Rigging and maintenance crews keep asking us for a big lever chain hoist, and we have nothing at 6 t. Please design one; count on 2,000 a year. They hang it up to lift machines, or hook it between two anchors to pull and tension, outdoors in rain and grit. It has to lift, lower in small steps, and hold the load by itself the moment the hand comes off the lever. With nothing on the hook, they want to run the slack chain through quickly by hand.

The numbers: 6 t rated, so 58.9 kN. Nothing may yield at 1.25 times that, and I want nothing to break below 4 times. One person works it, with no more than 400 N on the lever at full load and at least 15 mm of hook travel for a full turn of the lever. The lever may reach 600 mm from its axis. We need 1.5 m of lift or more. The hooks must take a 35 mm bar and close over it by themselves. Two people have to hang it up, so keep it under 55 kg with its chain. The depots stock hoist chain to EN 818-7, so use a standard size. It travels in the lockers on the service trucks: lying flat, the body has to go into a space 250 mm wide and 180 mm high. Length is no problem there.

We have our own turning, milling, gear cutting, grinding, welding and assembly. Around us are iron, steel and light-metal foundries, forges, sheet-metal and stamping shops, plastics moulders, spring makers, heat treaters, platers and the usual stockists.

# The design

**Two falls and four pockets**

The chain comes first, because it sizes everything behind it. On one fall, 58.9 kN at the 200 MPa that grade T chain is allowed in a hand hoist needs 294 mm² of steel, so a 14 x 42 chain. Its four-pocket sheave moves 336 mm a turn and needs 3,150 N m. On two falls each carries 29.45 kN. A 10 x 30 chain has 157 mm² and sees 187 MPa; 9 mm chain would see 231. So I take 10 x 30 on two falls, with a bottom block.

Four pockets move 240 mm of chain a turn, a mean radius of 38.2 mm, and need 1,125 N m. Five would add a quarter to the pull. Three would bring the groove's floor in to about 12 mm from the axis, inside the 30 mm hexagonal shaft that drives the sheave.

**Getting the pull into the locker**

The hand sits 50 mm from the end of a 543 mm lever, an arm of 493 mm. A 7-tooth pinion and a 44-tooth gear bring 1,125 N m down to 179 N m, so the pull is 363 N before losses. The hook moves 240 / 2 x 7 / 44 = 19.1 mm a turn.

The alternative is to put the sheave on the lever's axis. The drive must then go out to a layshaft and back. With one layshaft the last stage needs about the same 30 mm face as here, and the first stage adds its width to a body already 176 mm high. Two layshafts share the load but make six gears. I choose one pair on parallel shafts, 78 mm apart: gears at the bottom, chain in the middle, brake and lever on top.

The teeth are module 3, 30 mm wide, in case-hardened 16MnCr5. They carry 1,125 N m / 66 mm = 17 kN, and I estimate 690 MPa at the root and fracture at 3.1 to 3.6 times the rated load. That is short of 4. Module 3.5 would widen the body from about 237 to about 262 mm. A face of 39 mm would make it 185 mm high. Neither goes into the locker. So the drive must go over to the two layshafts after all: they halve the load on the last stage's teeth, but their sizes and the fit under 180 mm have to be worked out. The model below still has the single pair of gears and a plain lip at the chain's slot, and both must be put right before it is released, like the other misses listed at the end.

The housing is one ductile iron casting, because the chain's way bends round two shafts and needs a wall close to the links. It parts in the chain's plane with 2 degrees of draft, or 1.2 at the fork; sand cores form the way and the slot of the dead end's fork. A 10 mm steel stripper reaches into the sheave's groove and turns the links toward the side slot. The slot's lip has a 12 mm radius, too thick to catch between two flat links. A 3 mm partition keeps the gear grease from the chain.

**A brake that the load tightens**

A ratchet alone would hold but could not lower in small steps. I use a screw brake. The hub runs on a two-start thread of 8 mm lead on the pinion shaft and clamps lining, ratchet wheel and lining against a flange on flats of that shaft. A pawl lets the wheel turn only in the lifting direction. Lowering unscrews the hub a little; the shaft follows and shuts the brake again.

At a friction of 0.3 and a mean radius of 28 mm, each face gives 8.4 N m per kN. The thread takes about 2.3 more, so lifting clamps with 179 / 10.7 = 16.7 kN. Holding uses both faces: 2 x 8.4 x 16.7 = 281 N m, or 1.57 times the load's torque. A drier thread brings it down to 1.5. The wheel's 24 teeth let the hook sink 0.8 mm at most before the pawl catches.

**Letting the chain run**

The lever's pawl is a sprung rod with one square and one sloping side. Half a turn of the selector changes from lifting to lowering; a quarter turn rests it clear of the hub, and the handwheel then winds in slack. For free chain, the hub must stay open. A toggle spring pulls from a stop cam on the shaft to a ring on the hub. It keeps the brake shut until the hub has turned 45 degrees, then holds it open against the cam at 60 degrees.

**Hooks, block and dead end**

The hooks are drop forged in 42CrMo4 and swivel on headed shanks between two iron halves, so the chain does not twist. The neck is 28.5 mm at its thinnest: 58.9 kN / 638 mm² = 92 MPa. The bow is bent as well and sees far more; its stress has still to be worked out. The idler has pockets too, so that flat links bear along their length. It turns on a 25 mm axle with 59 MPa on its two bushes. The anchor pin is 12 mm because the link is only 13 mm wide inside; it sees 130 MPa in shear. The fork bears on it only for 6 mm on each side of the slot, which keeps its bending low; beyond these seats the bore is 13 mm wide.

**How the pieces are made**

At 2,000 a year, patterns and dies are worth keeping. The gear cover, lever, block and yoke halves are sand cast in ductile iron with stock on their joints. The sheave and idler are investment cast, which forms the pockets without cutting. The load gear starts as a forged blank and is hobbed; the pinion's teeth run out into a collar, which avoids a weak neck. Shafts, pins, flange and hub are turned from bar and hardened. Ratchet wheel, holding pawl, stop cam, stripper and flat covers are laser cut from stock plate. The linings are hot pressed. The handwheel and selector are gravity die-cast aluminium, the cap is moulded PP, and the end stop is turned from PA6. I buy the chain, lined bushes, dowels, spring pins, circlips and screws.

**Order of assembly**

Bushes, dowels and pawl pin go into the housing. The sheave goes in from the gear side, then the stripper at a slant, its pins, the partition and the sheave shaft. Pinion shaft, load gear, grease and gear cover follow. On the other side I stack flange, lining, ratchet wheel and lining, fit the holding pawl, screw on the hub and close the brake cover. Then come the lever with its pawl and selector, the stop cam, ring, handwheel, toggle spring and cap. The yoke closes round the top hook and is pinned to the housing; the block closes round idler and bottom hook. Last, I reeve the chain, pin its dead end and fit the end stop.

**What it meets, and where it falls short**

- Yield at 1.25 times the load: to be tested with a proof load. The pins, in hardened 42CrMo4, are the weak spot. The hanger pin sees about 620 MPa in bending. The round link touches the anchor pin only at its middle, so the pin would see about 1,400 MPa if the fork bore evenly over its whole cheeks, and the steel yields at about 900. With the 6 mm seats it sees 18.4 kN x 6.25 mm / 170 mm³ = 680 MPa if they bear at the slot's edges, and 18.4 kN x 9.25 mm / 170 mm³ = 1,000 MPa if they bear evenly. The iron then carries 18.4 kN / (12 x 6 mm) = 256 MPa and yields at about 320. So the anchor pin is tempered harder than the others, to the strength of a 12.9 screw, and yields at about 1,080. The gear teeth have about 860 MPa at the root, in a hard case.
- Fracture at 4 times: missed by the gear teeth, at 3.1 to 3.6, and on paper by two pins. In bending the anchor pin sees at least 58.9 kN x 6.25 mm / 170 mm³ = 2,170 MPa, and the hanger pin 620 x 4 / 1.25 = 1,980 MPa. A round bar gives way at about 1.7 times its tensile strength, here about 2,070 and 1,870 MPa. So the hanger pin must become thicker, and the dead end needs a larger end link that takes a thicker pin. The chain reaches 4.3; the new pins and the anchor's fork are then to be tested. The fork's seats will crush before that, until the wider bore catches the pin 0.4 mm on.
- Pull of 400 N: missed. With about 19% lost in bushes, teeth and chain it is 450 N. I also expect a peak, perhaps 940 N, at one lever angle, which I cannot yet explain; it must be measured on the first hoist. A gear of 50 teeth would make the body about 255 mm wide, with no room left for the chain that leaves its side. A 600 mm lever would give about 403 N, but also let a strong user load the short teeth harder, so I stay at 543. The new train must gear down more than 1.13 times as far, because its second stage adds losses, and at most 1.27 times, which still leaves 15 mm of hook travel. The peak's cause must be found and removed.
- Hook travel: met, 19.1 mm a turn against 15. Lever: met, 543 mm of the 600 allowed.
- Lift: met, about 2.2 m against 1.5.
- Hooks: met; a 40 mm bar passes where 35 is asked, and a sprung latch closes behind it.
- Mass: met, about 46 kg with chain, under the 55.
- Locker: met for the body on nominal sizes, at about 237 x 176 mm in 250 x 180, and 178 mm high with the brake open. Whether the castings' tolerances fit in the last 2 mm has to be worked out. The slack chain has to be laid out lengthways.
- Standard chain: met, 10 x 30 to EN 818-7.
- Holding by itself, and lowering in small steps: to be tested. On paper the brake holds 1.5 to 1.57 times the load's torque, but not a small load in free chain.
- Free chain: missed while a long tail hangs out. It drags over the lip, with an estimated 230 N when the hook is at the top, so the user must lift the tail by hand. The lip must become a roller, and the pull then be measured; how the wall holds its axle, and how the links are kept out of the gaps beside it, has to be worked out. A load under about 30 kg hung on in free chain will run out, so the brake must be shut first. Free chain is for an empty hook only, and the cap on the handwheel carries that warning in raised letters. A warning holds no load, so this miss stays open: the toggle must be changed so that any load shuts the brake.
- Rain and grit: to be tested. The covers keep dirt out, but there is a 1 mm gap round the hub. It leads to the linings and must get a seal, which is not in the model yet.
- Pulling between two anchors: to be tested. Both pawls are sprung and work in any position, but the slack chain must also leave its slot freely when the hoist lies level.

Two points go into the service instructions. The stop cam sets in 30 degree steps, so the brake's play comes out between 45 and 75 degrees. The hub can follow 3 mm of lining wear, but the toggle goes slack after about 1.5 mm, so the cam is reset at service. At the full 3 mm the lever's eye reaches the brake cover and the toggle spring reaches the cap, so the linings are changed at 2.5 mm.

design.py (build123d, millimetres) builds the pieces and their assembly, and ends with product, the parts list, where each made piece names the folder of its shop programs. Part 1 of 2:

FILE: design.py
"""Lever chain hoist, 6 t on two falls, with a cast iron body and a screw brake."""
from functools import cache
from math import atan2, copysign, cos, degrees, hypot, pi, radians, sin, sqrt, tan

from build123d import *


# The body's frame: z along the pinion shaft, x toward the sheave, y toward the top hook.
DRAFT, STOCK, GATE_FLAT = 2, 2, 1.6  # of the sand castings
POINT = 0.18  # a carbide drill's point, as a part of its diameter

# Load chain, EN 818-7 grade T, 10 x 30
WIRE, PITCH, LINK_W = 10, 30, 33
CHAIN_Z = 68  # the chain's plane
POCKETS, PITCH_R = 4, 39.6
POCKET = [(29.2, 46, 34), (32, 51.5, 34), (46, 110, 35)]  # radius, length and width at its floor, at the top of its seat and at its mouth: the teeth taper, so that the links swing in and out
SHEAVE_R, SHEAVE_W, GROOVE_R, GROOVE_W = 45, 42, 21, 13  # of the load sheave and the idler
CHAMBER_R, SLOT_R, SLOT_H, PASSAGE_H = 46.5, 58, 13, 37  # flat links pass the chamber, standing links the slot
SLACK_WRAP = 146  # the slack chain's way round the pinion shaft to the side slot
LIP_R, LIP_L, LIP_FLARE, LIP_TOP = 12, 33, 15, 82  # the wall runs on straight to the round lip that the tail hangs over, which is too thick to catch between two flat links

# Gears
MODULE, PINION_TEETH, GEAR_TEETH, BACKLASH = 3, 7, 44, 0.15
CENTRES, PINION_SHIFT, GEAR_SHIFT, PINION_R, GEAR_R = 78, 0.6, -0.07, 14.7, 68.8  # no undercut; contact ratio 1.18
GEAR_Z, GEAR_W, GEAR_HUB_R, GEAR_NECK, PINION_TOP, HOB_R = 12.8, 30, 27, 50, 43, 35
SHEAVE_Z, SHEAVE_TOP = CHAIN_Z - SHEAVE_W / 2, CHAIN_Z + SHEAVE_W / 2
HEX, HEX_PLAY = 30, 0.15  # of the sheave shaft
JOURNAL, TIP_JOURNAL, RUN = 25, 15, 0.05
BUSH_OD, TIP_BUSH_OD, TIP_BUSH, SHORT_BUSH, LONG_BUSH = 28, 17, 10, 12, 20
PINION_BUSH_Z, SHEAVE_BUSH_Z, COLLAR_R, COLLAR_TOP = 62, 90.2, 13.6, 61.8  # the teeth run out in the collar, which keeps the pinion shaft under its bush

# Housing and covers; an outline is the circles (x, y, r) that it runs round
JOINT_Z, CEILING_Z, BELT_Z, SHOULDER_Z, TOP_Z = 20, 45, 50, 95, 117
COVER_FLOOR, COVER_SEAT, COVER_TAP, LOCK_WASHER_T, PLATE, PLATE_TAP = 6, 11, 17, 2, 4, 9
COVER_SKIN = 2.5  # under the bushes' blind seats
TIP_PAD_Z, GEAR_PAD_Z, GEAR_FOOT = COVER_SKIN + TIP_BUSH + 0.1, COVER_SKIN + SHORT_BUSH + 0.1, SHORT_BUSH - TIP_BUSH
COVER_SCREWS = [(-6, -44), (151, -42), (151, 42), (-6, 44)]
DOWELS, DOWEL_D, DOWEL_TIGHT, DOWEL_L = [(10, -50), (155, -24), (155, 24), (10, 50)], 10, 9.97, 24  # they take the pull of the cover's bushes
DOWEL_SLIP, DOWEL_POSITION = 10.06, 0.03  # the cover slips over them; both patterns are reamed in the set-up of the bush seats
PARTITION_R, PARTITION_T, PARTITION_TOP, PARTITION_SCREW_R = 62, 3, 46.5, 55  # shuts the gear case off from the chain
THRUST_PAD, SHEAVE_PAD, TIP_PAD, PAWL_PAD_D = 50, 44, 36, 26  # spot faces
PLATE_SCREWS = [(14, -48.5), (56, -20), (55, 20), (-24, 44.5)]
SKIRT = [(0, 0, 32), (*COVER_SCREWS[0], 12), (CENTRES, 0, 78), (*COVER_SCREWS[1], 13), (*COVER_SCREWS[2], 13), (CENTRES, 0, 78), (*COVER_SCREWS[3], 12)]
GEAR_CASE = [(0, 0, 20), (CENTRES, 0, GEAR_R + 3.5)]
BELT = [(0, 0, 64), (2, -46, 22), (CENTRES, 0, 81), (*COVER_SCREWS[1], 15), (*COVER_SCREWS[2], 15), (CENTRES, 0, 81), (22, 52, 25)]
SHOULDER = [(0, 0, 59), (2, -41, 21), (88, -14, 52), (131, -32, 11), (116, 25, 14), (CENTRES, 0, 57), (22, 52, 24)]
TOWER = [(0, 0, 56.5), (53, -8, 23), (44, 46, 14), (22, 52, 21)]
FORK_X, FORK_W, FORK_GAP, FORK_Y, FORK_R = 35, 49, 12.5, -137, 24  # the dead end's anchor
ANCHOR_X, ANCHOR_RECESS, ANCHOR_FLOAT, FORK_NOSE = 39, 9, 1.5, 13  # the slot lies midway between the recess's floor and the far side; the second link begins beyond the nose
ANCHOR_SEAT, ANCHOR_RELIEF_D = 6, 13  # the fork bears on the pin only so far from the slot, which keeps the pin's bending low
PIN_D, CLIP_GROOVE, CLIP_T, CLIP_RECESS_D = 12, (11.5, 1.1), 1, 21  # a pin that passes a link, and its circlip DIN 471 12 x 1
TAG_HOLE, TAG_HOLE_D, TAG_RING_D = (-97, 84), 4.5, 30  # the test tag's wire goes through the fork
HANGER, HANGER_R, HANGER_T, HANGER_PIN = (75, 112), 30, 28, 22
STRIPPER_T, STRIPPER_PINS, STRIPPER_PIN_D = 10, [(70, -56), (86, -56)], 8
STRIPPER_RAMP_R, STRIPPER_LEAN = 56, 20  # its ramp lies about the pinion shaft; it goes in at a slant

# Brake
BRAKE_R, BRAKE_ROOM, BOSS_R, FLANGE_HEX, FLANGE_HEX_TOP = 35, 46, 19, 21.2, 107
FLANGE_Z, FLANGE_T, DISC_T, RATCHET_T = 96, 6, 2.5, 7.8
RATCHET_Z = FLANGE_Z + FLANGE_T + DISC_T
HUB_Z = RATCHET_Z + RATCHET_T + DISC_T
RATCHET_R, RATCHET_ROOT, RATCHET_TEETH, HOOKED, RATCHET_PLAY = 43, 38.5, 24, 1, 0.2
PAWL_FRAME = Rot(0, 0, 35)  # its x axis runs through the tooth that is held
PAWL_PIVOT, PAWL_Z, PAWL_T, PAWL_PIN_L, PAWL_SWING = (47, 30), 104.4, 12, 30, 12.5
PAWL_SEAT = Plane(Location((49, 8, PAWL_T / 2), (0, 0, 10)) * Rot(0, 90, 0))  # of its spring, in the pawl
PAWL_SPRING = PAWL_FRAME * Pos(0, 0, PAWL_Z) * PAWL_SEAT.location
PAWL_SPRING_D, PAWL_SPRING_WIRE, PAWL_SPRING_L = 6, 0.6, 18
THREAD_D, LEAD, STARTS, THREAD_Z, THREAD_TOP = 21, 8, 2, 118, 141.5  # square thread, right-handed
THREAD_DEPTH, THREAD_GROOVE, THREAD_PLAY, CORE_R, NUT_BORE, HUB_LAG = 1.5, 2, 0.3, 8.8, 18.4, -4
HUB_FLANGE_TOP, HUB_TEETH_TOP, HUB_TOP, HUB_RECESS = 122, 141, 151, 3.5  # the recess takes the flange's boss as the discs wear
HUB_R, HUB_TEETH, HUB_SLOT, HUB_SLOT_R, HUB_ROOT, HUB_JOURNAL = 33, 12, 8.4, 2.6, 25.3, 50
CAM_Z, CAM_T, CAM_HEX, CAM_CORE_R, CAM_R, CAM_ANGLE, CAM_TURN, SHAFT_TOP = 142.5, 10, 15, 11, 16, 50, 225, 157  # the lug stands 15 degrees off a flat: turned on or over, the cam is set in steps of 30
WINDOW_Z, CAM_ROOM, BRAKE_PLAY, BRAKE_WEAR = 140.5, 1, 60, 3  # the hub opens by so many degrees, and can follow so many mm of wear
RING_R, RING_T, WHEEL_SCREW_R, WHEEL_TAP = 36, 6, 21, 9

# Free chain. The toggle spring pulls across the shaft's end, from the stop cam to the ring: short of dead centre it shuts the brake,
# past it, it holds the hub open against the stop. The handwheel throws it over while the unloaded chain is held.
# At up and at down the lever's pawl holds the hub harder than the toggle does, so that a load throws it back. The brake's thread is greased.
DEAD_CENTRE = 45  # degrees from the shut brake
CAM_POST_R, RING_POST_R, POST_D, CAM_POST_L, RING_POST_L, POST_TOP = 12, 28, 5, 25, 16, 168
TOGGLE_Z, TOGGLE_D, TOGGLE_WIRE = 165.5, 9.5, 1.3
TOGGLE_L = hypot(RING_POST_R + CAM_POST_R * cos(radians(DEAD_CENTRE)), CAM_POST_R * sin(radians(DEAD_CENTRE))) - POST_D

# Handwheel
WHEEL_Z, WHEEL_H, WHEEL_R, WHEEL_PARTING, WHEEL_FLOOR, LOBES = HUB_TOP + RING_T, 19, 49, 11.5, 3, 6
CAP_R, CAP_SEAT, CAP_TOP, CAP_WALL, CAP_BEAD, CAP_BEAD_Z = 34, 10, 17.5, 1.6, 0.5, 2.4
PRY_W, PRY_Z, PRY_ANGLE = 7, 8, 90  # a notch in the rim, to lever the cap out
CAP_WARNING, LETTER_SIZE, LETTER_LINE, LETTER_RISE = ("FREE CHAIN", "FOR EMPTY", "HOOK ONLY"), 7, 11, 0.5  # the letters stay below the handwheel's rim

# Lever, along its own x
LEVER_L, LEVER_Z, LEVER_TOP, LEVER_PARTING, EYE_R = 543, 124, 150.6, 142, 39
HANDLE_X, HANDLE_W, HANDLE_Z, HANDLE_TOP, HANDLE_HOLE, HANDLE_HOLE_X = 222, 32, 138, 154, 16, 507
RECESS_Z, DRAIN_X, DRAIN_D = 147, 236, 5.5
GUIDE_X, GUIDE_END = 250, 296
DETENT, NEUTRAL, NOTCH_W = 9, 2.5, 4  # the selector's notches: deep at up and at down, shallow at neutral
ROD_D, ROD_Z, ROD_TIP, ROD_FLAT, ROD_FLAT_L, ROD_LAND, ROD_RAMP, ROD_PULL = 10, 132, HUB_ROOT + HUB_SLOT_R, 4, 7, 1, 35, 12
ROD_SPRING_D, ROD_SPRING_WIRE, ROD_SPRING_L, ROD_WASHER_T, ROD_PIN_D = 13, 1.2, 40, 1, 3
SELECTOR_X, SELECTOR_L, SELECTOR_R = 355, 30, 8
ROD_PINS = [GUIDE_X - ROD_SPRING_L - ROD_WASHER_T - ROD_PIN_D / 2, GUIDE_END - DETENT + ROD_PIN_D / 2, SELECTOR_X + SELECTOR_L / 2]

# Bottom block and top yoke, along their own x toward the hook
BLOCK_NOSE, BLOCK_BOLTS = 96, [(64, -41), (64, 41)]
BLOCK_PLAN = [(-15, -35, 30), (5, -25, 40), (66, -20, 30), (66, 20, 30), (5, 25, 40), (-15, 35, 30)]
BLOCK_CROWN = [(-STOCK, 0), (11, 1), (22, 4), (30, 9.5), (36, 17.5), (39, 26)]  # height, and how far the outline is drawn in
YOKE_R, YOKE_NOSE, YOKE_BOLTS, YOKE_H, YOKE_PARTING = 29, 74, [(58, -31), (58, 31)], 35, 17
YOKE_SWING = (8, 172)  # until the yoke meets the lug
YOKE_PLAN = [(0, 0, YOKE_R), (58, -28, 16), (58, 28, 16)]
BOLT_SEAT, BOLT_POCKET = 11.5, 20
IDLER_PAD, AXLE_SEAT, AXLE_TIGHT, YOKE_SEAT, YOKE_SEAT_D = 21.5, 12, 25.03, 33.5, 34

# Hooks: x from the nose of the block; each row is inner edge, outer edge, half thickness, and how far the flank is hollowed
HOOK_ROWS = [((-4, 18.5), (-4, -18.5), 18.5, 0), ((10, 18), (7, -19), 18.5, 0), ((25, 11), (16, -24), 18, 0.1), ((38, -3), (24, -41), 18, 0.5),
             ((52, -18), (34, -62), 18, 0.9), ((67, -29), (53, -81), 18, 1), ((82, -31), (89, -88), 18, 1), ((98, -24), (129, -70), 18, 1),
             ((108, -11), (154, -33), 18, 1), ((111, 5), (159, 8), 17.5, 1), ((105, 21), (143, 44), 16.5, 1), ((94, 34), (114, 66), 15, 0.9),
             ((81, 44), (90, 73), 13, 0.5), ((69, 53), (77, 77), 11.5, 0), ((60, 61), (68, 81), 10, 0), ((57, 69), (61, 79), 5, 0), ((56.8, 73), (58, 76), 1.3, 0)]
FLANK = [(0.03, 0.45), (0.11, 0.85), (0.24, 1), (0.42, 0.83), (0.62, 0.63), (0.82, 0.6), (0.94, 0.52), (0.985, 0.28)]
HEAD_R, HEAD_T, SEAT_L, NECK_R, SEAT_R, MOUTH_R, MOUTH_L = 23, 13, 22, 16.75, 17, 21, 4
LATCH_PIVOT, LATCH_ANGLE, LATCH_OPEN, LATCH_PIN, LATCH_PIN_L = (17, 26), 16.2, 66, 5, 28
LUG_T = 9  # the lug and the spring's two coils fill the latch from cheek to cheek
LATCH_L, LATCH_W, LATCH_T, LATCH_BACK = 62, 27, 1.5, 9
SPRING_WIRE, LEG, LEG_ANGLE = 1.3, 36, 1  # the legs' tips press on the latch's back
COIL_R, COIL_PITCH, COIL_Z, BRIDGE_LEG, BRIDGE_R, BRIDGE_ANGLE, LATCH_PRELOAD = 6, 1.35, 5.3, 7, 2, -47, 38

# End stop
STOP_R, STOP_L, STOP_END_R, STOP_SLOT, STOP_DEPTH, STOP_NOTCH, STOP_NOTCH_W = 24, 56, 13, 11.5, 47, 17, 14
STOP_PIN_Z, STOP_HEAD, STOP_HEAD_D, STOP_HEAD_T, STOP_EYE = 29, 21.5, 14, 2, 3
STOP_CLIP_SEAT = 19

BODY = Rot(0, 0, 24)
LEVER_ANGLE = -80.4
TAG_RING, YOKE_ANGLE = (-8, -166), 63
BLOCK_HEADING, BLOCK_DIP, BLOCK_ROLL = -82, 11.3, -34
HOOK = Pos(154, -323, 42.1) * Rot(0, 0, BLOCK_HEADING) * Rot(0, BLOCK_DIP, 0)
BLOCK = HOOK * Pos(-BLOCK_NOSE, 0, 0) * Rot(BLOCK_ROLL, 0, 0)
DEAD_END_RISE, LIFT_LEFT = 10, 59  # the block meets the fork after so much lift
REEVED, BIGHT = 29, range(2, 11)  # the links from the anchor to just outside the chain's mouth, and those round the idler
SLACK_FALL = [(150, -140, 35), (136, -105, 16), (129, -70, 30), (136, -53, 56)]
TAIL = [(-111, 29, 38), (-139, 72, 15), (-182, 82, 17), (-214, 22, 16), (-223, -46, 17), (-175, -82, 17), (-112, -92, 15), (-92, -30, 15), (-78, 36, 20), (-127, 76, 41),
        (-185, 57, 46), (-199, -1, 31), (-189, -60, 38), (-136, -93, 44), (-91, -30, 60), (-92, 38, 86), (-142, 64, 68), (-183, 26, 64), (-196, -34, 58), (-142, -48, 64),
        (-88, -21, 100), (-97, 39, 109), (-155, 55, 96), (-183, 1, 88), (-149, -37, 97), (-110, -10, 98), (-116, 25, 98), (-143, 32, 98), (-163, 1, 112), (-130, -34, 123),
        (-88, -7, 130), (-95, 42, 137), (-137, 39, 133), (-143, -7, 136), (-78, -13, 160), (-92, 32, 155), (-132, -21, 163), (-93, -73, 119), (-90, -74, 64), (-57, -94, 21),
        (-65, -150, 18), (-82, -200, 18), (-84, -247, 19), (-135, -258, 18), (-136, -204, 18), (-102, -150, 16), (-140, -120, 17), (-173, -166, 17), (-170, -249, 19), (-221, -194, 17),
        (-203, -135, 16), (-200, -82, 52), (-171, -63, 82), (-136, -70, 81), (-119, -126, 51), (-89, -184, 42), (-129, -216, 46), (-163, -172, 48), (-200, -129, 44), (-240, -91, 39),
        (-263, -97, 16), (-271, -140, 20), (-253, -173, 16), (-220, -225, 41), (-197, -215, 50), (-208, -162, 49), (-243, -141, 43), (-282, -157, 55), (-264, -212, 37), (-275, -238, 18),
        (-322, -249, 15), (-366, -249, 16), (-407, -237, 18), (-438, -205, 17), (-471, -181, 17), (-476, -133, 22), (-461, -90, 14), (-435, -66, 17), (-391, -33, 27)]


def polar(r, angle):
    return r * cos(radians(angle)), r * sin(radians(angle))


def outline(circles, z=0, grow=0):
    """The face that a belt round these circles, taken anticlockwise, encloses."""
    runs = []
    for (x, y, r), (u, v, s) in zip(circles, circles[1:] + circles[:1]):
        normal = atan2(v - y, u - x) - atan2(sqrt((u - x) ** 2 + (v - y) ** 2 - (r - s) ** 2), r - s)
        out = Vector(cos(normal), sin(normal))
        runs.append((Vector(x, y, z) + out * (r + grow), Vector(u, v, z) + out * (s + grow)))
    arcs = [Edge.make_tangent_arc(b, b - a, c) for (a, b), (c, _) in zip(runs, runs[1:] + runs[:1])]
    return Face(Wire([edge for run, arc in zip(runs, arcs) for edge in (Edge.make_line(*run), arc)]))


def drafted(circles, z0, z1, draft=DRAFT, grow=0, radius=0):
    """A prism on that outline at z0, which narrows toward z1 and is rounded there."""
    if z1 < z0:
        return drafted(circles, -z0, -z1, draft, grow, radius).mirror(Plane.XY)
    with BuildPart() as prism:
        extrude(outline(circles, z0, grow), z1 - z0, taper=draft)
        if radius:
            fillet(prism.edges().group_by(Axis.Z)[-1], radius)
    return prism.part


def parted(circles, z0, parting, z1, draft=DRAFT):
    """A prism that narrows both ways from the mould's parting."""
    return drafted(circles, parting, z0, draft) + drafted(circles, parting, z1, draft)


def oblong(x0, x1, y0, y1, r):
    return [(x0 + r, y0 + r, r), (x1 - r, y0 + r, r), (x1 - r, y1 - r, r), (x0 + r, y1 - r, r)]


def turned(profile):
    """A solid of revolution about z through the corners (r, z); a third number rounds that corner."""
    with BuildPart() as body:
        with BuildSketch(Plane.XZ) as section:
            Polygon(*[corner[:2] for corner in profile], align=None)
            for r, z, radius in (corner for corner in profile if len(corner) > 2):
                fillet(section.vertices().sort_by_distance((r, z))[0], radius)
        revolve(axis=Axis.Z)
    return body.part


def bore(places, d, z0, z1, point=0):
    """Cuts a hole from z0 to z1 at each place; a drill's point goes on by that part of d."""
    hole = turned([(0, z0), (d / 2, z0), (d / 2, z1), (0, z1 + copysign(point * d, z1 - z0))])
    add([Pos(*place) * hole for place in places], mode=Mode.SUBTRACT)


def tapped(places, d, pitch, z0, z1):
    bore(places, d, z0, z1)
    bore(places, d - pitch, z0, z1 + copysign(3 * pitch, z1 - z0), POINT)


def hexagon(flats, z0, z1):
    return Solid.extrude(Face(Wire.make_polygon([(*polar(flats / sqrt(3), 60 * k), z0) for k in range(6)])), (0, 0, z1 - z0))


def thread_grooves(r0, r1, width, z0, turns):
    """The brake thread's grooves, a turn each; the first begins on +x with its lower flank at z0."""
    section = Face(Wire.make_polygon([(r0, 0, 0), (r1, 0, 0), (r1, 0, width), (r0, 0, width)]))
    turn = Solid.sweep(section, Edge.make_helix(LEAD, LEAD, r0), is_frenet=True)
    return [Pos(0, 0, z0 + LEAD * k / STARTS) * turn for k in range(STARTS * turns)]


def gate_flat(centre, r, angle):
    """Cuts a flat on a round end, where the casting's gate was."""
    add(Location(centre, angle) * Pos(r - GATE_FLAT + 5, 0) * Box(10, 30, 400, mode=Mode.PRIVATE), mode=Mode.SUBTRACT)


def tooth_gaps(teeth, shift, tip_r, z0, z1, run_out=0):
    """What a 20 degree hob with a rounded tip cuts away; beyond z1 it runs out on that radius."""
    r, corner, lean = MODULE * teeth / 2, 0.38 * MODULE, radians(20)
    width = lambda depth: (pi * MODULE / 2 + BACKLASH) / 2 - (depth + shift * MODULE) * tan(lean)
    low = (1.25 - shift) * MODULE - corner
    hob = [(width(low) - corner / cos(lean) + corner * cos(a), low + corner * sin(a), a) for a in map(radians, (90, 65, 45, 32))]
    first, last = min(low, 0.6 * r * sin(lean) ** 2), sin(lean) * (r * sin(lean) - sqrt((tip_r + 0.3) ** 2 - (r * cos(lean)) ** 2))
    hob += [(width(d), d, lean) for d in (first + (last - first) * k / 5 for k in range(6))]
    flank = [polar(hypot(d / tan(a), r - d), degrees(atan2(d / tan(a), r - d) - (d / tan(a) - e) / r)) for e, d, a in hob]
    with BuildPart() as gaps:
        with BuildSketch(Plane.XY.offset(z0)):
            with BuildLine():
                side = Spline(*flank)
                mirror(side, Plane.XZ)
                Line(flank[0], (flank[0][0], -flank[0][1]))
                ThreePointArc(flank[-1], (tip_r + 1, 0), (flank[-1][0], -flank[-1][1]))
            make_face()
        extrude(amount=z1 - z0)
        if run_out:
            revolve(gaps.faces().sort_by(Axis.Z)[-1], Axis((flank[0][0] + run_out, 0, z1), (0, 1, 0)), 40)
    return [Rot(0, 0, 360 * (k + 0.5) / teeth) * gaps.part for k in range(teeth)]


# ---------------------------------------------------------------- body
def passage(r0, r1, height):
    """The drafted section of a chain way, in the xz plane."""
    lean = height / 2 * tan(radians(DRAFT))
    corners = [(r0, 0), (r0 + lean, -1), (r1 - lean, -1), (r1, 0), (r1 - lean, 1), (r0 + lean, 1)]
    return Face(Wire.make_polygon([(r, 0, CHAIN_Z + side * height / 2) for r, side in corners]))

@cache
def housing_cores():
    """The chain's way through the housing, and the slot of the anchor fork."""
    low, high = CHAIN_Z - SLOT_H / 2, CHAIN_Z + SLOT_H / 2
    slack, leave = CENTRES - PITCH_R, Rot(0, 0, -SLACK_WRAP)
    lip = Vector(BELT[0][2] - LIP_R, -LIP_L).rotate(Axis.Z, LIP_FLARE)
    with BuildSketch(Plane.XY.offset(CHAIN_Z)) as bell:  # the mouth widens round its lip
        Polygon((slack, lip.Y), (slack, -70), lip * 1.5, lip + polar(2 * LIP_R, LIP_FLARE), lip, align=None)
        with Locations(lip):
            Circle(LIP_R, mode=Mode.SUBTRACT)
    with BuildPart() as way:
        with Locations((CENTRES, 0)):  # sheave chamber
            add(turned([(0, 5), (CHAMBER_R - 1.2, 5), (CHAMBER_R + 1, CHAIN_Z), (CHAMBER_R + 0.2, SHEAVE_TOP + 1.5), (21, SHEAVE_TOP + 1.5), (20, SHEAVE_TOP - 1), (0, SHEAVE_TOP - 1)]))
            add(Solid.revolve(passage(30, SLOT_R, SLOT_H), 180, Axis.Z))
            add(Solid.extrude(passage(-GROOVE_R - 0.5, SLOT_R, SLOT_H), (0, -115, 0)))
            add(Solid.extrude(passage(PITCH_R - 10, PITCH_R + 7.5, PASSAGE_H), (0, -115, 0)))
            add(Pos(0, -30) * Solid.extrude(passage(-37, -10, SLOT_H), polar(50, STRIPPER_LEAN - 90)))  # for the stripper's ramp
        for section in passage(slack - 19, slack + 18.5, SLOT_H), passage(slack - 12.5, slack + 8.5, PASSAGE_H):
            add(Solid.revolve(leave * section, SLACK_WRAP + 3, Axis.Z))
            add(leave * Solid.extrude(section, (0, -95, 0)))
        extrude(leave * bell.sketch, PASSAGE_H / 2, both=True, taper=DRAFT)
        add(Rot(0, 0, 8) * leave * parted(oblong(slack + 12, 92, -95, 0, 4), low, CHAIN_Z, high))  # side slot
        add(Rot(0, 0, -113) * parted(oblong(62, 100, -15, 15, 1.5), low + 1, CHAIN_Z, high - 1))  # recess beside it
    with BuildPart() as fork:
        add(parted(oblong(ANCHOR_X - FORK_GAP / 2, ANCHOR_X + FORK_GAP / 2, FORK_Y - 55, FORK_Y + 23, 4), CHAIN_Z - 40, CHAIN_Z, CHAIN_Z + 40, 1.2))
        add(parted([(ANCHOR_X, FORK_Y - FORK_NOSE - y, LINK_W / 2 + 1) for y in (LINK_W / 2 + 1, 45)], CHAIN_Z - 16, CHAIN_Z, CHAIN_Z + 16))  # round the second link's end
    return way.part, fork.part


def pawl_place(x=0, y=0):
    return tuple((PAWL_FRAME * Pos(PAWL_PIVOT[0] + x, PAWL_PIVOT[1] + y)).position)[:2]


PAWL_PAD = pawl_place(1.5, 1)
PARTITION_SCREWS = [tuple(Vector(CENTRES, 0) + polar(PARTITION_SCREW_R, a))[:2] for a in (5, 125, 245)]


@cache
def housing_casting():
    """The housing's outside as it is cast, with stock on its faces."""
    with BuildPart() as fork:
        with BuildSketch(Plane.YZ.offset(FORK_X - FORK_W / 2)):
            add(outline([(FORK_Y, CHAIN_Z, FORK_R), (-68, CHAIN_Z, FORK_R + 3)]))
        extrude(amount=FORK_W)
        fillet([e for e in fork.edges() if abs(e.center().X - FORK_X) > 15], 5)
        add(parted(oblong(FORK_X - FORK_W / 2 + 0.1, FORK_X + FORK_W / 2 - 0.1, FORK_Y - 40, -30, 2), CHAIN_Z - 35, CHAIN_Z, CHAIN_Z + 35, 1.2), mode=Mode.INTERSECT)
    with BuildPart() as body:
        add(drafted(BELT, CHAIN_Z, BELT_Z))
        loft([outline(BELT, CHAIN_Z), outline(BELT, CHAIN_Z + 10, -0.4), outline(SHOULDER, SHOULDER_Z - 4), outline(SHOULDER, SHOULDER_Z + 1, -3)], ruled=True)
        add(drafted(SKIRT, BELT_Z + 1, JOINT_Z - STOCK, grow=1.1))
        add(drafted(TOWER, CHAIN_Z + 12, TOP_Z + STOCK, grow=1.3))
        add(Pos(CENTRES, 0) * turned([(0, SHOULDER_Z - 2), (25, SHOULDER_Z - 2), (21, SHOULDER_Z + 11), (18, SHOULDER_Z + 14), (0, SHOULDER_Z + 14)]))  # over the sheave shaft
        flare = [(BELT[0][2] - LIP_R, 0, LIP_R - 0.3), (BELT[0][2] - LIP_R, -LIP_L - 8, LIP_R)]
        add(Rot(0, 0, LIP_FLARE - SLACK_WRAP) * (drafted(flare, CHAIN_Z, BELT_Z) + drafted(flare, CHAIN_Z, LIP_TOP, radius=6)))  # the wall up to the lip
        add(drafted([(-48, -3, 13), (-15, 0, 24)], BELT_Z + 1, BELT_Z - 12, 5))  # pad under the chain's mouth
        add(drafted([(0, 0, 52), (-44, 13, 17)], BELT_Z + 1, CEILING_Z, 5))  # floor of the slack chain's way
        add(parted([(12, -57, 17), (38, -60, 14), (30, -25, 20)], BELT_Z - 16, CHAIN_Z, SHOULDER_Z + 9, 6))  # buttress of the fork
        add(fork.part)
        add(parted([(HANGER[0], 62, HANGER_R + 10), (*HANGER, HANGER_R)], CHAIN_Z - HANGER_T / 2, CHAIN_Z, CHAIN_Z + HANGER_T / 2))
        add(drafted(GEAR_CASE, JOINT_Z - STOCK, CEILING_Z, radius=2.5), mode=Mode.SUBTRACT)
        add(drafted([(0, 0, BRAKE_ROOM), (*pawl_place(3, -28), 10), (*pawl_place(), 13)], TOP_Z + STOCK, SHOULDER_Z, radius=2.5), mode=Mode.SUBTRACT)  # brake room
        add(turned([(0, SHOULDER_Z - 1), (23, SHOULDER_Z - 1), (22, FLANGE_Z + STOCK), (0, FLANGE_Z + STOCK)]))
        add(Pos(*PAWL_PAD) * turned([(0, SHOULDER_Z - 1), (13, SHOULDER_Z - 1), (12.4, PAWL_Z + STOCK), (0, PAWL_Z + STOCK)]))
    return body.part


def make_housing():
    with BuildPart() as housing:
        add(housing_casting())
        add(housing_cores(), mode=Mode.SUBTRACT)
        split(bisect_by=Plane.XY.offset(JOINT_Z))
        split(bisect_by=Plane.XY.offset(TOP_Z), keep=Keep.BOTTOM)
        bore([(0, 0)], THRUST_PAD, FLANGE_Z - 0.3, FLANGE_Z + 3)
        bore([PAWL_PAD], PAWL_PAD_D, PAWL_Z - 0.1, TOP_Z)
        bore([(0, 0)], JOURNAL + 1, JOINT_Z, TOP_Z)
        bore([(0, 0)], BUSH_OD, JOINT_Z, PINION_BUSH_Z + LONG_BUSH)
        bore([(CENTRES, 0)], SHEAVE_PAD, CHAIN_Z, SHEAVE_BUSH_Z)
        bore([(CENTRES, 0)], BUSH_OD, CHAIN_Z, SHEAVE_BUSH_Z + SHORT_BUSH + 1)
        bore([pawl_place()], DOWEL_TIGHT, TOP_Z, TOP_Z - PAWL_PIN_L - 2, POINT)
        bore(DOWELS, DOWEL_TIGHT, JOINT_Z, JOINT_Z + DOWEL_L / 2 + 2, POINT)
        tapped(COVER_SCREWS, 8, 1.25, JOINT_Z, JOINT_Z + COVER_TAP)
        tapped(PLATE_SCREWS, 4, 0.7, TOP_Z, TOP_Z - PLATE_TAP)
        bore([(CENTRES, 0)], 2 * PARTITION_R + 1, CEILING_Z - 1, PARTITION_TOP)
        tapped(PARTITION_SCREWS, 4, 0.7, PARTITION_TOP, PARTITION_TOP + PLATE_TAP)
        bore(STRIPPER_PINS, STRIPPER_PIN_D, JOINT_Z, TOP_Z)
        bore([HANGER], HANGER_PIN + 0.2, JOINT_Z, TOP_Z)
        gate_flat(HANGER, HANGER_R, 90)
        with Locations(Plane.YZ.offset(FORK_X - FORK_W / 2)):
            bore([(FORK_Y, CHAIN_Z)], PIN_D + 0.2, -5, FORK_W + 5)
            bore([(FORK_Y, CHAIN_Z)], CLIP_RECESS_D, -5, ANCHOR_RECESS)
            for end, side in (-5, -1), (FORK_W + 5, 1):  # relief beyond the pin's seats
                bore([(FORK_Y, CHAIN_Z)], ANCHOR_RELIEF_D, end, ANCHOR_X - FORK_X + FORK_W / 2 + side * (FORK_GAP / 2 + ANCHOR_SEAT))
            bore([TAG_HOLE], TAG_HOLE_D, -5, FORK_W + 5)
        with Locations(PAWL_SPRING):
            bore([(0, 0)], 6.8, 5, 40)
            bore([(0, 0)], 8, PAWL_SPRING_L - 3, 40)
    return housing.part


def gear_cover_core():
    with BuildPart() as room:
        add(parted(GEAR_CASE, COVER_FLOOR, JOINT_Z + STOCK, JOINT_Z + 15, 3))
        fillet(room.edges().group_by(Axis.Z)[0], 3)
        for x, r, top in (0, 15, TIP_PAD_Z + STOCK), (CENTRES, 23, GEAR_PAD_Z + STOCK):
            add(Pos(x, 0) * turned([(0, COVER_FLOOR - 1), (r + 2, COVER_FLOOR - 1), (r, top, 2), (0, top)]), mode=Mode.SUBTRACT)
    return room.part


def gear_cover_casting():
    return drafted(SKIRT, JOINT_Z + STOCK, 0, 3, radius=6)


def cover_pocket_angle(x, y):
    """The screws' pockets open outward."""
    return degrees(atan2(y, x - (CENTRES if x > CENTRES else 10)))


def make_gear_cover():
    with BuildPart() as cover:
        add(gear_cover_casting())
        add(gear_cover_core(), mode=Mode.SUBTRACT)
        split(bisect_by=Plane.XY.offset(JOINT_Z), keep=Keep.BOTTOM)
        bore([(0, 0)], TIP_PAD, TIP_PAD_Z, JOINT_Z)
        bore([(CENTRES, 0)], THRUST_PAD, GEAR_PAD_Z, JOINT_Z)
        bore([(0, 0)], TIP_BUSH_OD, COVER_SKIN, JOINT_Z)
        bore([(CENTRES, 0)], BUSH_OD, COVER_SKIN, JOINT_Z)
        bore(DOWELS, DOWEL_SLIP, JOINT_Z, JOINT_Z - DOWEL_L / 2 - 2, POINT)
        bore(COVER_SCREWS, 9, 0, JOINT_Z)
        with BuildSketch():
            with Locations(*[Location(at, cover_pocket_angle(*at)) * Pos(10, 0) for at in COVER_SCREWS]):
                SlotCenterToCenter(20, 16)
        extrude(amount=COVER_SEAT, mode=Mode.SUBTRACT)
    return cover.part


def make_brake_cover():
    with BuildPart() as cover:
        extrude(outline(TOWER), PLATE)
        bore([(0, 0)], 2 * BRAKE_R + 2, 0, PLATE)
        with Locations(*[(x, y, PLATE) for x, y in PLATE_SCREWS]):
            CounterSinkHole(2.25, 4.5, counter_sink_angle=90)
    return cover.part


def make_partition():
    """Its hole runs close round the load gear's neck, and its rim covers the stripper's pins."""
    with BuildPart() as plate:
        with BuildSketch():
            with Locations((CENTRES, 0)):
                Circle(PARTITION_R)
                Circle(GEAR_NECK / 2 + 0.5, mode=Mode.SUBTRACT)
        extrude(amount=PARTITION_T)
        with Locations(*[Pos(*at) * Rot(180, 0, 0) for at in PARTITION_SCREWS]):
            CounterSinkHole(2.25, 4.5, counter_sink_angle=90)
    return plate.part


def make_stripper():
    """Its ramp takes the standing links out of the groove and leads them into the slack chain's way, also when they are pushed."""
    half, heel, horn, tip = 18, -74, -15, -10
    with BuildPart() as blade:
        with BuildSketch():
            with Locations((CENTRES, 0)):
                Polygon((-half, heel), (half, heel), (half, horn), (0, horn), (0, tip), (-half - (tip - heel) * tan(radians(STRIPPER_LEAN)), tip), align=None)
                Circle(GROOVE_R + 1.2, mode=Mode.SUBTRACT)
            Circle(STRIPPER_RAMP_R, mode=Mode.SUBTRACT)
        extrude(amount=STRIPPER_T)
        bore(STRIPPER_PINS, STRIPPER_PIN_D, 0, STRIPPER_T)
    return blade.part


# ---------------------------------------------------------------- drive
CAM_TOP, TIP_Z = CAM_Z + CAM_T, COVER_SKIN + 0.5
CAM_SHOULDER, CAM_WASHER_D, CAM_WASHER_T = CAM_TOP + 0.1, 18, 1  # the washer covers the stop cam's hexagon, which is as wide as the circlip
CAM_GROOVE = (CAM_SHOULDER + CAM_WASHER_T, CAM_SHOULDER + CAM_WASHER_T + CLIP_GROOVE[1])


def make_pinion_shaft():
    tip, journal, thread, end, groove = (TIP_JOURNAL - RUN) / 2, (JOURNAL - RUN) / 2, THREAD_D / 2, PIN_D / 2, CLIP_GROOVE[0] / 2
    with BuildPart() as shaft:
        add(turned([(0, TIP_Z), (tip - 0.5, TIP_Z), (tip, TIP_Z + 0.5), (tip, GEAR_Z), (PINION_R, GEAR_Z), (PINION_R, PINION_TOP), (COLLAR_R, PINION_TOP), (COLLAR_R, COLLAR_TOP),
                    (journal, COLLAR_TOP), (journal, FLANGE_Z - 2), (12, FLANGE_Z - 0.5), (12, FLANGE_HEX_TOP),
                    (CORE_R, FLANGE_HEX_TOP), (CORE_R, THREAD_Z), (thread, THREAD_Z), (thread, THREAD_TOP - thread + CORE_R), (CORE_R, THREAD_TOP), (CORE_R, CAM_SHOULDER), (end, CAM_SHOULDER),
                    (end, CAM_GROOVE[0]), (groove, CAM_GROOVE[0]), (groove, CAM_GROOVE[1]), (end, CAM_GROOVE[1]), (end, SHAFT_TOP - 1), (end - 1, SHAFT_TOP), (1.73, SHAFT_TOP), (0, SHAFT_TOP - 3)]))
        add(tooth_gaps(PINION_TEETH, PINION_SHIFT, PINION_R, GEAR_Z, PINION_TOP, HOB_R), mode=Mode.SUBTRACT)
        for groove in thread_grooves(thread - THREAD_DEPTH, thread + 1, THREAD_GROOVE, THREAD_Z - 1.25 * LEAD, 5):
            add(groove, mode=Mode.SUBTRACT)
        for flats, z0, z1 in (FLANGE_HEX, FLANGE_Z, FLANGE_HEX_TOP), (CAM_HEX, CAM_Z, CAM_SHOULDER):
            add(hexagon(2 * flats, z0, z1) - hexagon(flats, z0, z1), mode=Mode.SUBTRACT)
    return shaft.part


GEAR_H = SHEAVE_Z - GEAR_Z


def gear_web(stock=0):
    """The forged recesses in the load gear's two sides, as corners from the hub outward and back."""
    return ([(0, GEAR_FOOT - stock), (GEAR_HUB_R - stock / 2, GEAR_FOOT - stock), (GEAR_HUB_R + 3, 6, 4), (50, 6, 4), (53 + stock / 2, -stock)],
            [(53 + stock / 2, GEAR_W + stock), (50, GEAR_W - 6, 4), (GEAR_HUB_R + 3, GEAR_W - 6, 4), (GEAR_HUB_R - 1 - stock / 4, GEAR_H + stock), (0, GEAR_H + stock)])


def make_load_gear():
    lower, upper = gear_web()
    with BuildPart() as gear:
        add(turned([*lower, (GEAR_R - 1, 0), (GEAR_R, 1), (GEAR_R, GEAR_W - 1), (GEAR_R - 1, GEAR_W), *upper]))
        add(turned([(GEAR_NECK / 2, GEAR_W), (GEAR_R, GEAR_W), (GEAR_R, GEAR_H), (GEAR_NECK / 2, GEAR_H)]), mode=Mode.SUBTRACT)
        add(tooth_gaps(GEAR_TEETH, GEAR_SHIFT, GEAR_R, 0, GEAR_W), mode=Mode.SUBTRACT)
        add(hexagon(HEX + HEX_PLAY, 0, GEAR_H), mode=Mode.SUBTRACT)
    return gear.part


SHAFT_HEX_L = SHEAVE_BUSH_Z - GEAR_Z - GEAR_FOOT - 0.3


def make_sheave_shaft():
    r, corner, end = (JOURNAL - RUN) / 2, HEX / sqrt(3) + 0.2, SHORT_BUSH - 0.5
    half = [(0, end), (r - 1, end), (r, end - 1), (r, 0), (HEX / 2 - 0.5, 0), (corner, -1.5)]
    with BuildPart() as shaft:
        add(turned([(x, -z) for x, z in half] + [(x, SHAFT_HEX_L + z) for x, z in half[::-1]]))
        add(hexagon(HEX, -end, SHAFT_HEX_L + end), mode=Mode.INTERSECT)
    return shaft.part


@cache
def sheave_casting(hole):
    half, groove = SHEAVE_W / 2, GROOVE_W / 2
    with BuildPart() as pocket:
        for r, length, width in POCKET:
            with BuildSketch(Plane.YZ.offset(r)):
                SlotOverall(length, width)
        loft(ruled=True)
    with BuildPart() as sheave:
        add(turned([(hole / 2, -half), (SHEAVE_R, -half), (SHEAVE_R, -groove - 0.5), (GROOVE_R + 1.5, -groove + 0.5), (GROOVE_R, -4.5), (GROOVE_R, 4.5), (GROOVE_R + 1.5, groove - 0.5), (SHEAVE_R, groove + 0.5), (SHEAVE_R, half), (hole / 2, half)]))
        with PolarLocations(0, POCKETS):
            add(pocket.part, mode=Mode.SUBTRACT)
    return sheave.part


def make_sheave():
    with BuildPart() as sheave:
        add(sheave_casting(HEX - 1))
        add(hexagon(HEX + HEX_PLAY, -SHEAVE_W, SHEAVE_W), mode=Mode.SUBTRACT)
    return sheave.part


def make_idler():
    """Pocketed like the load sheave, so that the flat links bear along their whole length."""
    with BuildPart() as idler:
        add(sheave_casting(BUSH_OD - 2))
        bore([(0, 0)], BUSH_OD, -SHEAVE_W, SHEAVE_W)
    return idler.part


AXLE_END = IDLER_PAD + AXLE_SEAT


def make_idler_axle():
    """Its lower end is pressed into one half of the block; the other half is located on its upper end."""
    r, tight, top = (JOURNAL - RUN) / 2, AXLE_TIGHT / 2, AXLE_END - 0.5
    return turned([(0, -AXLE_END), (tight - 1, -AXLE_END), (tight, 1 - AXLE_END), (tight, -IDLER_PAD), (r, -IDLER_PAD), (r, top - 1), (r - 1, top), (0, top)])


# ---------------------------------------------------------------- brake
FLANGE_H = HUB_Z - FLANGE_Z + 0.5


def make_brake_flange():
    with BuildPart() as flange:
        add(turned([(0, 0), (BRAKE_R, 0), (BRAKE_R, FLANGE_T), (BOSS_R, FLANGE_T), (BOSS_R, FLANGE_H - 0.5), (BOSS_R - 0.5, FLANGE_H), (0, FLANGE_H)]))
        add(hexagon(FLANGE_HEX + 0.1, 0, FLANGE_H), mode=Mode.SUBTRACT)
    return flange.part


def make_friction_disc():
    return turned([(BOSS_R + 0.4, 0), (BRAKE_R, 0), (BRAKE_R, DISC_T), (BOSS_R + 0.4, DISC_T)])


def make_ratchet_wheel():
    step, under = 360 / RATCHET_TEETH, degrees(HOOKED / RATCHET_ROOT)
    with BuildPart() as wheel:
        with BuildSketch() as plan:
            Polygon(*[polar(r, k * step + a) for k in range(RATCHET_TEETH) for r, a in ((RATCHET_R, -1.5), (RATCHET_R, 0), (RATCHET_ROOT, -under), (RATCHET_ROOT, 2))], align=None)
            fillet([v for v in plan.vertices() if hypot(v.X, v.Y) < RATCHET_ROOT + 1], 0.5)
            Circle(BOSS_R + RATCHET_PLAY / 2, mode=Mode.SUBTRACT)
        extrude(amount=RATCHET_T)
    return wheel.part


def make_holding_pawl():
    """In the pawl's frame."""
    x, y = PAWL_PIVOT
    with BuildPart() as pawl:
        with BuildSketch():
            with BuildLine():
                Polyline((x - 8.5, y - 5), (44, 14), (43.2, 10), (RATCHET_ROOT + 0.5, 2), (RATCHET_ROOT + 0.5, -0.6), (45, 0.6), (53.5, 2.5), (x + 10, y))
                ThreePointArc((x + 10, y), (x, y + 10), (x - 8.5, y - 5))
            make_face()
        extrude(amount=PAWL_T)
        bore([PAWL_PIVOT], DOWEL_D + 0.1, 0, PAWL_T)
        with Locations(PAWL_SEAT):
            bore([(0, 0)], PAWL_SPRING_D + 1, 12, 0, 0.3)
    return pawl.part


NUT_GROOVE_Z = THREAD_Z - LEAD * (1.5 + HUB_LAG / 360) - THREAD_PLAY / 2
WHEEL_SCREWS = [polar(WHEEL_SCREW_R, a) for a in (60, 180, 300)]


def winged(core, r, start, end, corner):
    """A disc with a sector that stands out between those angles."""
    with BuildSketch() as plan:
        with BuildLine():
            ThreePointArc(polar(r, start), polar(r, (start + end) / 2), polar(r, end))
            Polyline(polar(r, end), (0, 0), polar(r, start))
        make_face()
        Circle(core)
        fillet([plan.vertices().sort_by_distance(polar(r, a))[0] for a in (start, end)], corner)
    return plan.face()


LUG_SHUT = CAM_TURN + HUB_LAG  # where the stop cam's lug stands in the hub

WINDOW = (LUG_SHUT - CAM_ANGLE / 2 - BRAKE_PLAY, LUG_SHUT + CAM_ANGLE / 2 + 360 * BRAKE_WEAR / LEAD)

CAM_POST, RING_POST = polar(CAM_POST_R, CAM_TURN), polar(RING_POST_R, LUG_SHUT - 180 - DEAD_CENTRE)


def hub_window():
    """The room in the hub's top, in which the stop cam works."""
    return winged(CAM_CORE_R + CAM_ROOM, CAM_R + CAM_ROOM, *WINDOW, 2.1)


def make_brake_hub():
    journal = HUB_JOURNAL / 2
    with BuildPart() as hub:
        add(turned([(NUT_BORE / 2, HUB_Z), (BRAKE_R, HUB_Z), (BRAKE_R, HUB_FLANGE_TOP), (HUB_R, HUB_FLANGE_TOP), (HUB_R, HUB_TEETH_TOP), (journal, HUB_TEETH_TOP),
                    (journal, HUB_TOP - 0.5), (journal - 0.5, HUB_TOP), (NUT_BORE / 2, HUB_TOP)]))
        for groove in thread_grooves(CORE_R, THREAD_D / 2 + THREAD_PLAY, THREAD_GROOVE + THREAD_PLAY, NUT_GROOVE_Z, 5):
            add(groove, mode=Mode.SUBTRACT)
        with BuildSketch(Plane.XY.offset(LEVER_Z + 1)):
            with PolarLocations(HUB_ROOT + 8, HUB_TEETH):
                RectangleRounded(16, HUB_SLOT, HUB_SLOT_R)
        extrude(amount=HUB_TEETH_TOP - LEVER_Z, mode=Mode.SUBTRACT)
        extrude(Pos(0, 0, WINDOW_Z) * hub_window(), HUB_TOP - WINDOW_Z, dir=(0, 0, 1), mode=Mode.SUBTRACT)
        bore([(0, 0)], 2 * BOSS_R + 1, HUB_Z, HUB_Z + HUB_RECESS)
        tapped(WHEEL_SCREWS, 4, 0.7, HUB_TOP, HUB_TOP - WHEEL_TAP)
    return hub.part


def make_stop_cam():
    with BuildPart() as cam:
        with BuildSketch() as plan:
            add(winged(CAM_CORE_R, CAM_R, CAM_TURN - CAM_ANGLE / 2, CAM_TURN + CAM_ANGLE / 2, 1.5))
            fillet([plan.vertices().sort_by_distance(polar(CAM_CORE_R, CAM_TURN + side * CAM_ANGLE / 2))[0] for side in (-1, 1)], 0.8)
        extrude(amount=CAM_T)
        add(hexagon(CAM_HEX + 0.1, 0, CAM_T), mode=Mode.SUBTRACT)
        bore([CAM_POST], POST_D, 0, CAM_T)
    return cam.part


def make_lever_ring():
    """Keeps the lever on the hub; its hole clears the stop cam when the discs have worn."""
    with BuildPart() as ring:
        with BuildSketch():
            Circle(RING_R)
            Circle(CAM_R + CAM_ROOM, mode=Mode.SUBTRACT)
        extrude(amount=RING_T)
        bore(WHEEL_SCREWS, 4.5, 0, RING_T)
        bore([RING_POST], POST_D, 0, RING_T)
    return ring.part


# ---------------------------------------------------------------- handwheel and lever
@cache
def handwheel_casting():
    def lobed(z, r, dip):
        return Face(Wire([Edge.make_spline([(*polar(r - dip * (1 - cos(pi * k / 3)) / 2, 60 * k / LOBES), z) for k in range(6 * LOBES)], periodic=True)]))
    rim = lobed(WHEEL_PARTING, WHEEL_R, 3.5)
    with BuildPart() as wheel:
        loft([lobed(5, WHEEL_R - 9.5, 0.5), lobed(6.5, WHEEL_R - 4, 2.5), lobed(9, WHEEL_R - 1, 3.3), rim])
        loft([rim, lobed(14.5, WHEEL_R - 1.2, 3.3), lobed(17.3, WHEEL_R - 5, 2.2), lobed(WHEEL_H, WHEEL_R - 10.5, 0.5)])
        add(turned([(0, 0), (RING_R + 0.5, 0), (RING_R + 2.5, 7), (0, 7)]))
        add(turned([(0, -1), (CAM_R, -1), (CAM_R + 0.3, WHEEL_FLOOR), (CAP_R - 2.5, WHEEL_FLOOR, 1.5), (CAP_R - 1.5, WHEEL_H + 1), (0, WHEEL_H + 1)]), mode=Mode.SUBTRACT)
        add(Rot(0, 0, PRY_ANGLE) * drafted(oblong(CAP_R - 8, CAP_R + 3, -PRY_W / 2, PRY_W / 2, 1.5), WHEEL_H + 1, PRY_Z, 3), mode=Mode.SUBTRACT)
    return wheel.part


def make_handwheel():
    with BuildPart() as wheel:
        add(handwheel_casting())
        bore([(0, 0)], 2 * CAP_R, CAP_SEAT, WHEEL_H)
        bore([(0, 0)], 2 * (CAP_R + CAP_BEAD + 0.2), CAP_SEAT, CAP_SEAT + 3)  # the cap's groove
        bore(WHEEL_SCREWS, 4.5, 0, WHEEL_H)
        bore([RING_POST], POST_D + 0.5, 0, WHEEL_FLOOR + 2)
    return wheel.part


def make_cap():
    r, inner, top = CAP_R - 0.05, CAP_R - CAP_WALL, CAP_TOP - CAP_SEAT
    with BuildPart() as cap:
        add(turned([(0, top), (r - 0.8, top), (r - 0.1, top - 0.7), (r, CAP_BEAD_Z + CAP_BEAD), (r + CAP_BEAD, CAP_BEAD_Z), (r + CAP_BEAD, CAP_BEAD_Z - 0.3),
                    (r - 0.3, 0), (inner, 0), (inner - 0.1, top - CAP_WALL - 0.6), (inner - 0.7, top - CAP_WALL), (0, top - CAP_WALL)]))
        with BuildSketch(Plane.XY.offset(top - 0.3)):
            for k, words in enumerate(CAP_WARNING):
                with Locations((0, LETTER_LINE * (1 - k))):
                    Text(words, LETTER_SIZE)
        extrude(amount=0.3 + LETTER_RISE)
    return cap.part


@cache
def lever_casting():
    half, end = HANDLE_W / 2, LEVER_L - HANDLE_W / 2 + 1
    with BuildPart() as arm:
        add(parted([(10, 0, 25), (GUIDE_X, 0, half + 0.4)], LEVER_Z + 0.5, LEVER_PARTING, LEVER_TOP - 0.6))
        fillet(arm.edges().group_by(Axis.Z)[-1], 6)
    with BuildPart() as handle:
        add(parted([(HANDLE_X + half, 0, half), (end, 0, half - 1)], HANDLE_Z, LEVER_PARTING, HANDLE_TOP))
        fillet(handle.edges().group_by(Axis.Z)[0], 1.5)
        fillet(handle.edges().group_by(Axis.Z)[-1], 2.5)
        with BuildSketch(Plane.XZ):  # the rims rise from the arm
            Polygon((HANDLE_X - 5, LEVER_TOP - 6), (HANDLE_X + 22, HANDLE_TOP + 1), (HANDLE_X - 5, HANDLE_TOP + 1), align=None)
        extrude(amount=HANDLE_W, both=True, mode=Mode.SUBTRACT)
    with BuildPart() as lever:
        add(turned([(0, LEVER_Z - STOCK), (EYE_R - 0.7, LEVER_Z - STOCK), (EYE_R, LEVER_PARTING), (EYE_R - 0.3, LEVER_TOP - 2), (EYE_R - 2.5, LEVER_TOP + STOCK), (0, LEVER_TOP + STOCK)]))
        add([arm.part, handle.part])
        add(drafted(oblong(GUIDE_X - 2, GUIDE_END, -half + 2, half - 2, 3), LEVER_PARTING, LEVER_Z))  # the rod's outer guide
        for x in GUIDE_X + 8, GUIDE_X + 30:  # its ribs
            add(parted(oblong(x, x + 12, -half - 2, half + 2, 2.5), LEVER_Z - 2, LEVER_PARTING, LEVER_PARTING + 1))
        add(drafted([(HANDLE_X, 0, half - 4.2), (end, 0, half - 5.2)], HANDLE_TOP + 1, RECESS_Z, 12, radius=2.5), mode=Mode.SUBTRACT)  # recess
        add(drafted([(82, 0, 15), *oblong(0, GUIDE_X + 0.9, -10.9, 10.9, 3.5)[1:3]], LEVER_Z - 1, LEVER_PARTING - 0.5, 3, radius=2), mode=Mode.SUBTRACT)  # the spring's room
        add(drafted(oblong(GUIDE_END + 0.2, SELECTOR_X + SELECTOR_L + ROD_PULL + 0.2, -10.5, 10.5, 3), HANDLE_Z - 1, LEVER_PARTING - 0.5, 5), mode=Mode.SUBTRACT)
        add(turned([(0, LEVER_Z - 3), (HUB_R - 2, LEVER_Z - 3), (HUB_R - 2.7, HUB_TEETH_TOP - STOCK), (HUB_JOURNAL / 2 - 2.2, HUB_TEETH_TOP - STOCK),
                    (HUB_JOURNAL / 2 - 2.4, LEVER_PARTING), (HUB_JOURNAL / 2 - 2, LEVER_TOP + 3), (0, LEVER_TOP + 3)]), mode=Mode.SUBTRACT)
    return lever.part


def make_lever():
    with BuildPart() as lever:
        add(lever_casting())
        bore([(0, 0)], 2 * EYE_R + 2, LEVER_Z - 3, LEVER_Z)
        bore([(0, 0)], 2 * EYE_R + 2, LEVER_TOP, LEVER_TOP + 3)
        bore([(0, 0)], 2 * HUB_R + 1, LEVER_Z, HUB_TEETH_TOP)
        bore([(0, 0)], HUB_JOURNAL + 0.15, LEVER_Z, LEVER_TOP)
        gate_flat((0, 0), EYE_R, 180)
        bore([(HANDLE_HOLE_X, 0)], HANDLE_HOLE, HANDLE_Z, HANDLE_TOP)
        bore([(DRAIN_X, 0)], DRAIN_D, HANDLE_Z, HANDLE_TOP)  # drains the recess
        with Locations(Plane.YZ):
            bore([(0, ROD_Z)], ROD_D + 0.2, -EYE_R - 1, GUIDE_END + 1)
        with BuildSketch(Plane.XY.offset(LEVER_Z - 3)):  # the detent: the rod's cross pin drops in at up and at down
            with Locations((GUIDE_END - DETENT, 0)):
                SlotOverall(DETENT + 4, NOTCH_W, align=(Align.MIN, Align.CENTER))
        extrude(amount=LEVER_PARTING - LEVER_Z + 2, mode=Mode.SUBTRACT)
        with Locations((GUIDE_END, 0, ROD_Z)):  # neutral
            Box(2 * NEUTRAL, HANDLE_W, NOTCH_W, mode=Mode.SUBTRACT)
    return lever.part


def make_lever_pawl():
    r = ROD_D / 2
    with BuildPart() as rod:
        with BuildSketch(Plane.YZ.offset(ROD_TIP)):
            Circle(r)
        extrude(amount=SELECTOR_X + SELECTOR_L - 4 - ROD_TIP)
        with BuildSketch():  # the square side drives, the sloping side rides back
            Polygon((ROD_TIP, ROD_LAND - ROD_FLAT), (ROD_TIP + ROD_D * tan(radians(ROD_RAMP)), ROD_LAND - ROD_FLAT + ROD_D), (ROD_TIP, ROD_D), align=None)
            with Locations((ROD_TIP, -ROD_FLAT)):
                Rectangle(ROD_FLAT_L, r, align=(Align.MIN, Align.MAX))
        extrude(amount=ROD_D, both=True, mode=Mode.SUBTRACT)
        bore([(x, 0) for x in ROD_PINS], ROD_PIN_D, -r, r)
    return rod.part


def selector_casting():
    with BuildPart() as selector:
        add(Rot(0, 90, 0) * turned([(0, -0.3), (SELECTOR_R - 1.5, 0), (SELECTOR_R, 1.5), (SELECTOR_R, SELECTOR_L - 0.5), (SELECTOR_R - 0.5, SELECTOR_L), (0, SELECTOR_L + 0.3)]))
        add(parted([(9, -2, 6), (14, -12, 6), (22, -12, 6), (22, -2, 6)], -2, 0, 2, 5))  # thumb piece
    return selector.part


def make_selector():
    with BuildPart() as selector:
        add(selector_casting())
        with Locations(Plane.YZ):
            bore([(0, 0)], ROD_D + 0.1, -1, SELECTOR_L - 3.5)
        bore([(SELECTOR_L / 2, 0)], ROD_PIN_D, -SELECTOR_R, SELECTOR_R)
    return selector.part


# ---------------------------------------------------------------- block, yoke and hooks
def along_x(profile):
    return Rot(0, 90, 0) * turned(profile)


def cored_seat(nose):
    """The hook's seat as it is cast."""
    x0, r = nose - SEAT_L - HEAD_T + 1, SEAT_R - STOCK
    return Pos(0, 0, -STOCK) * along_x([(0, x0), (r, x0 + 3), (r, nose + 15), (0, nose + 15)])
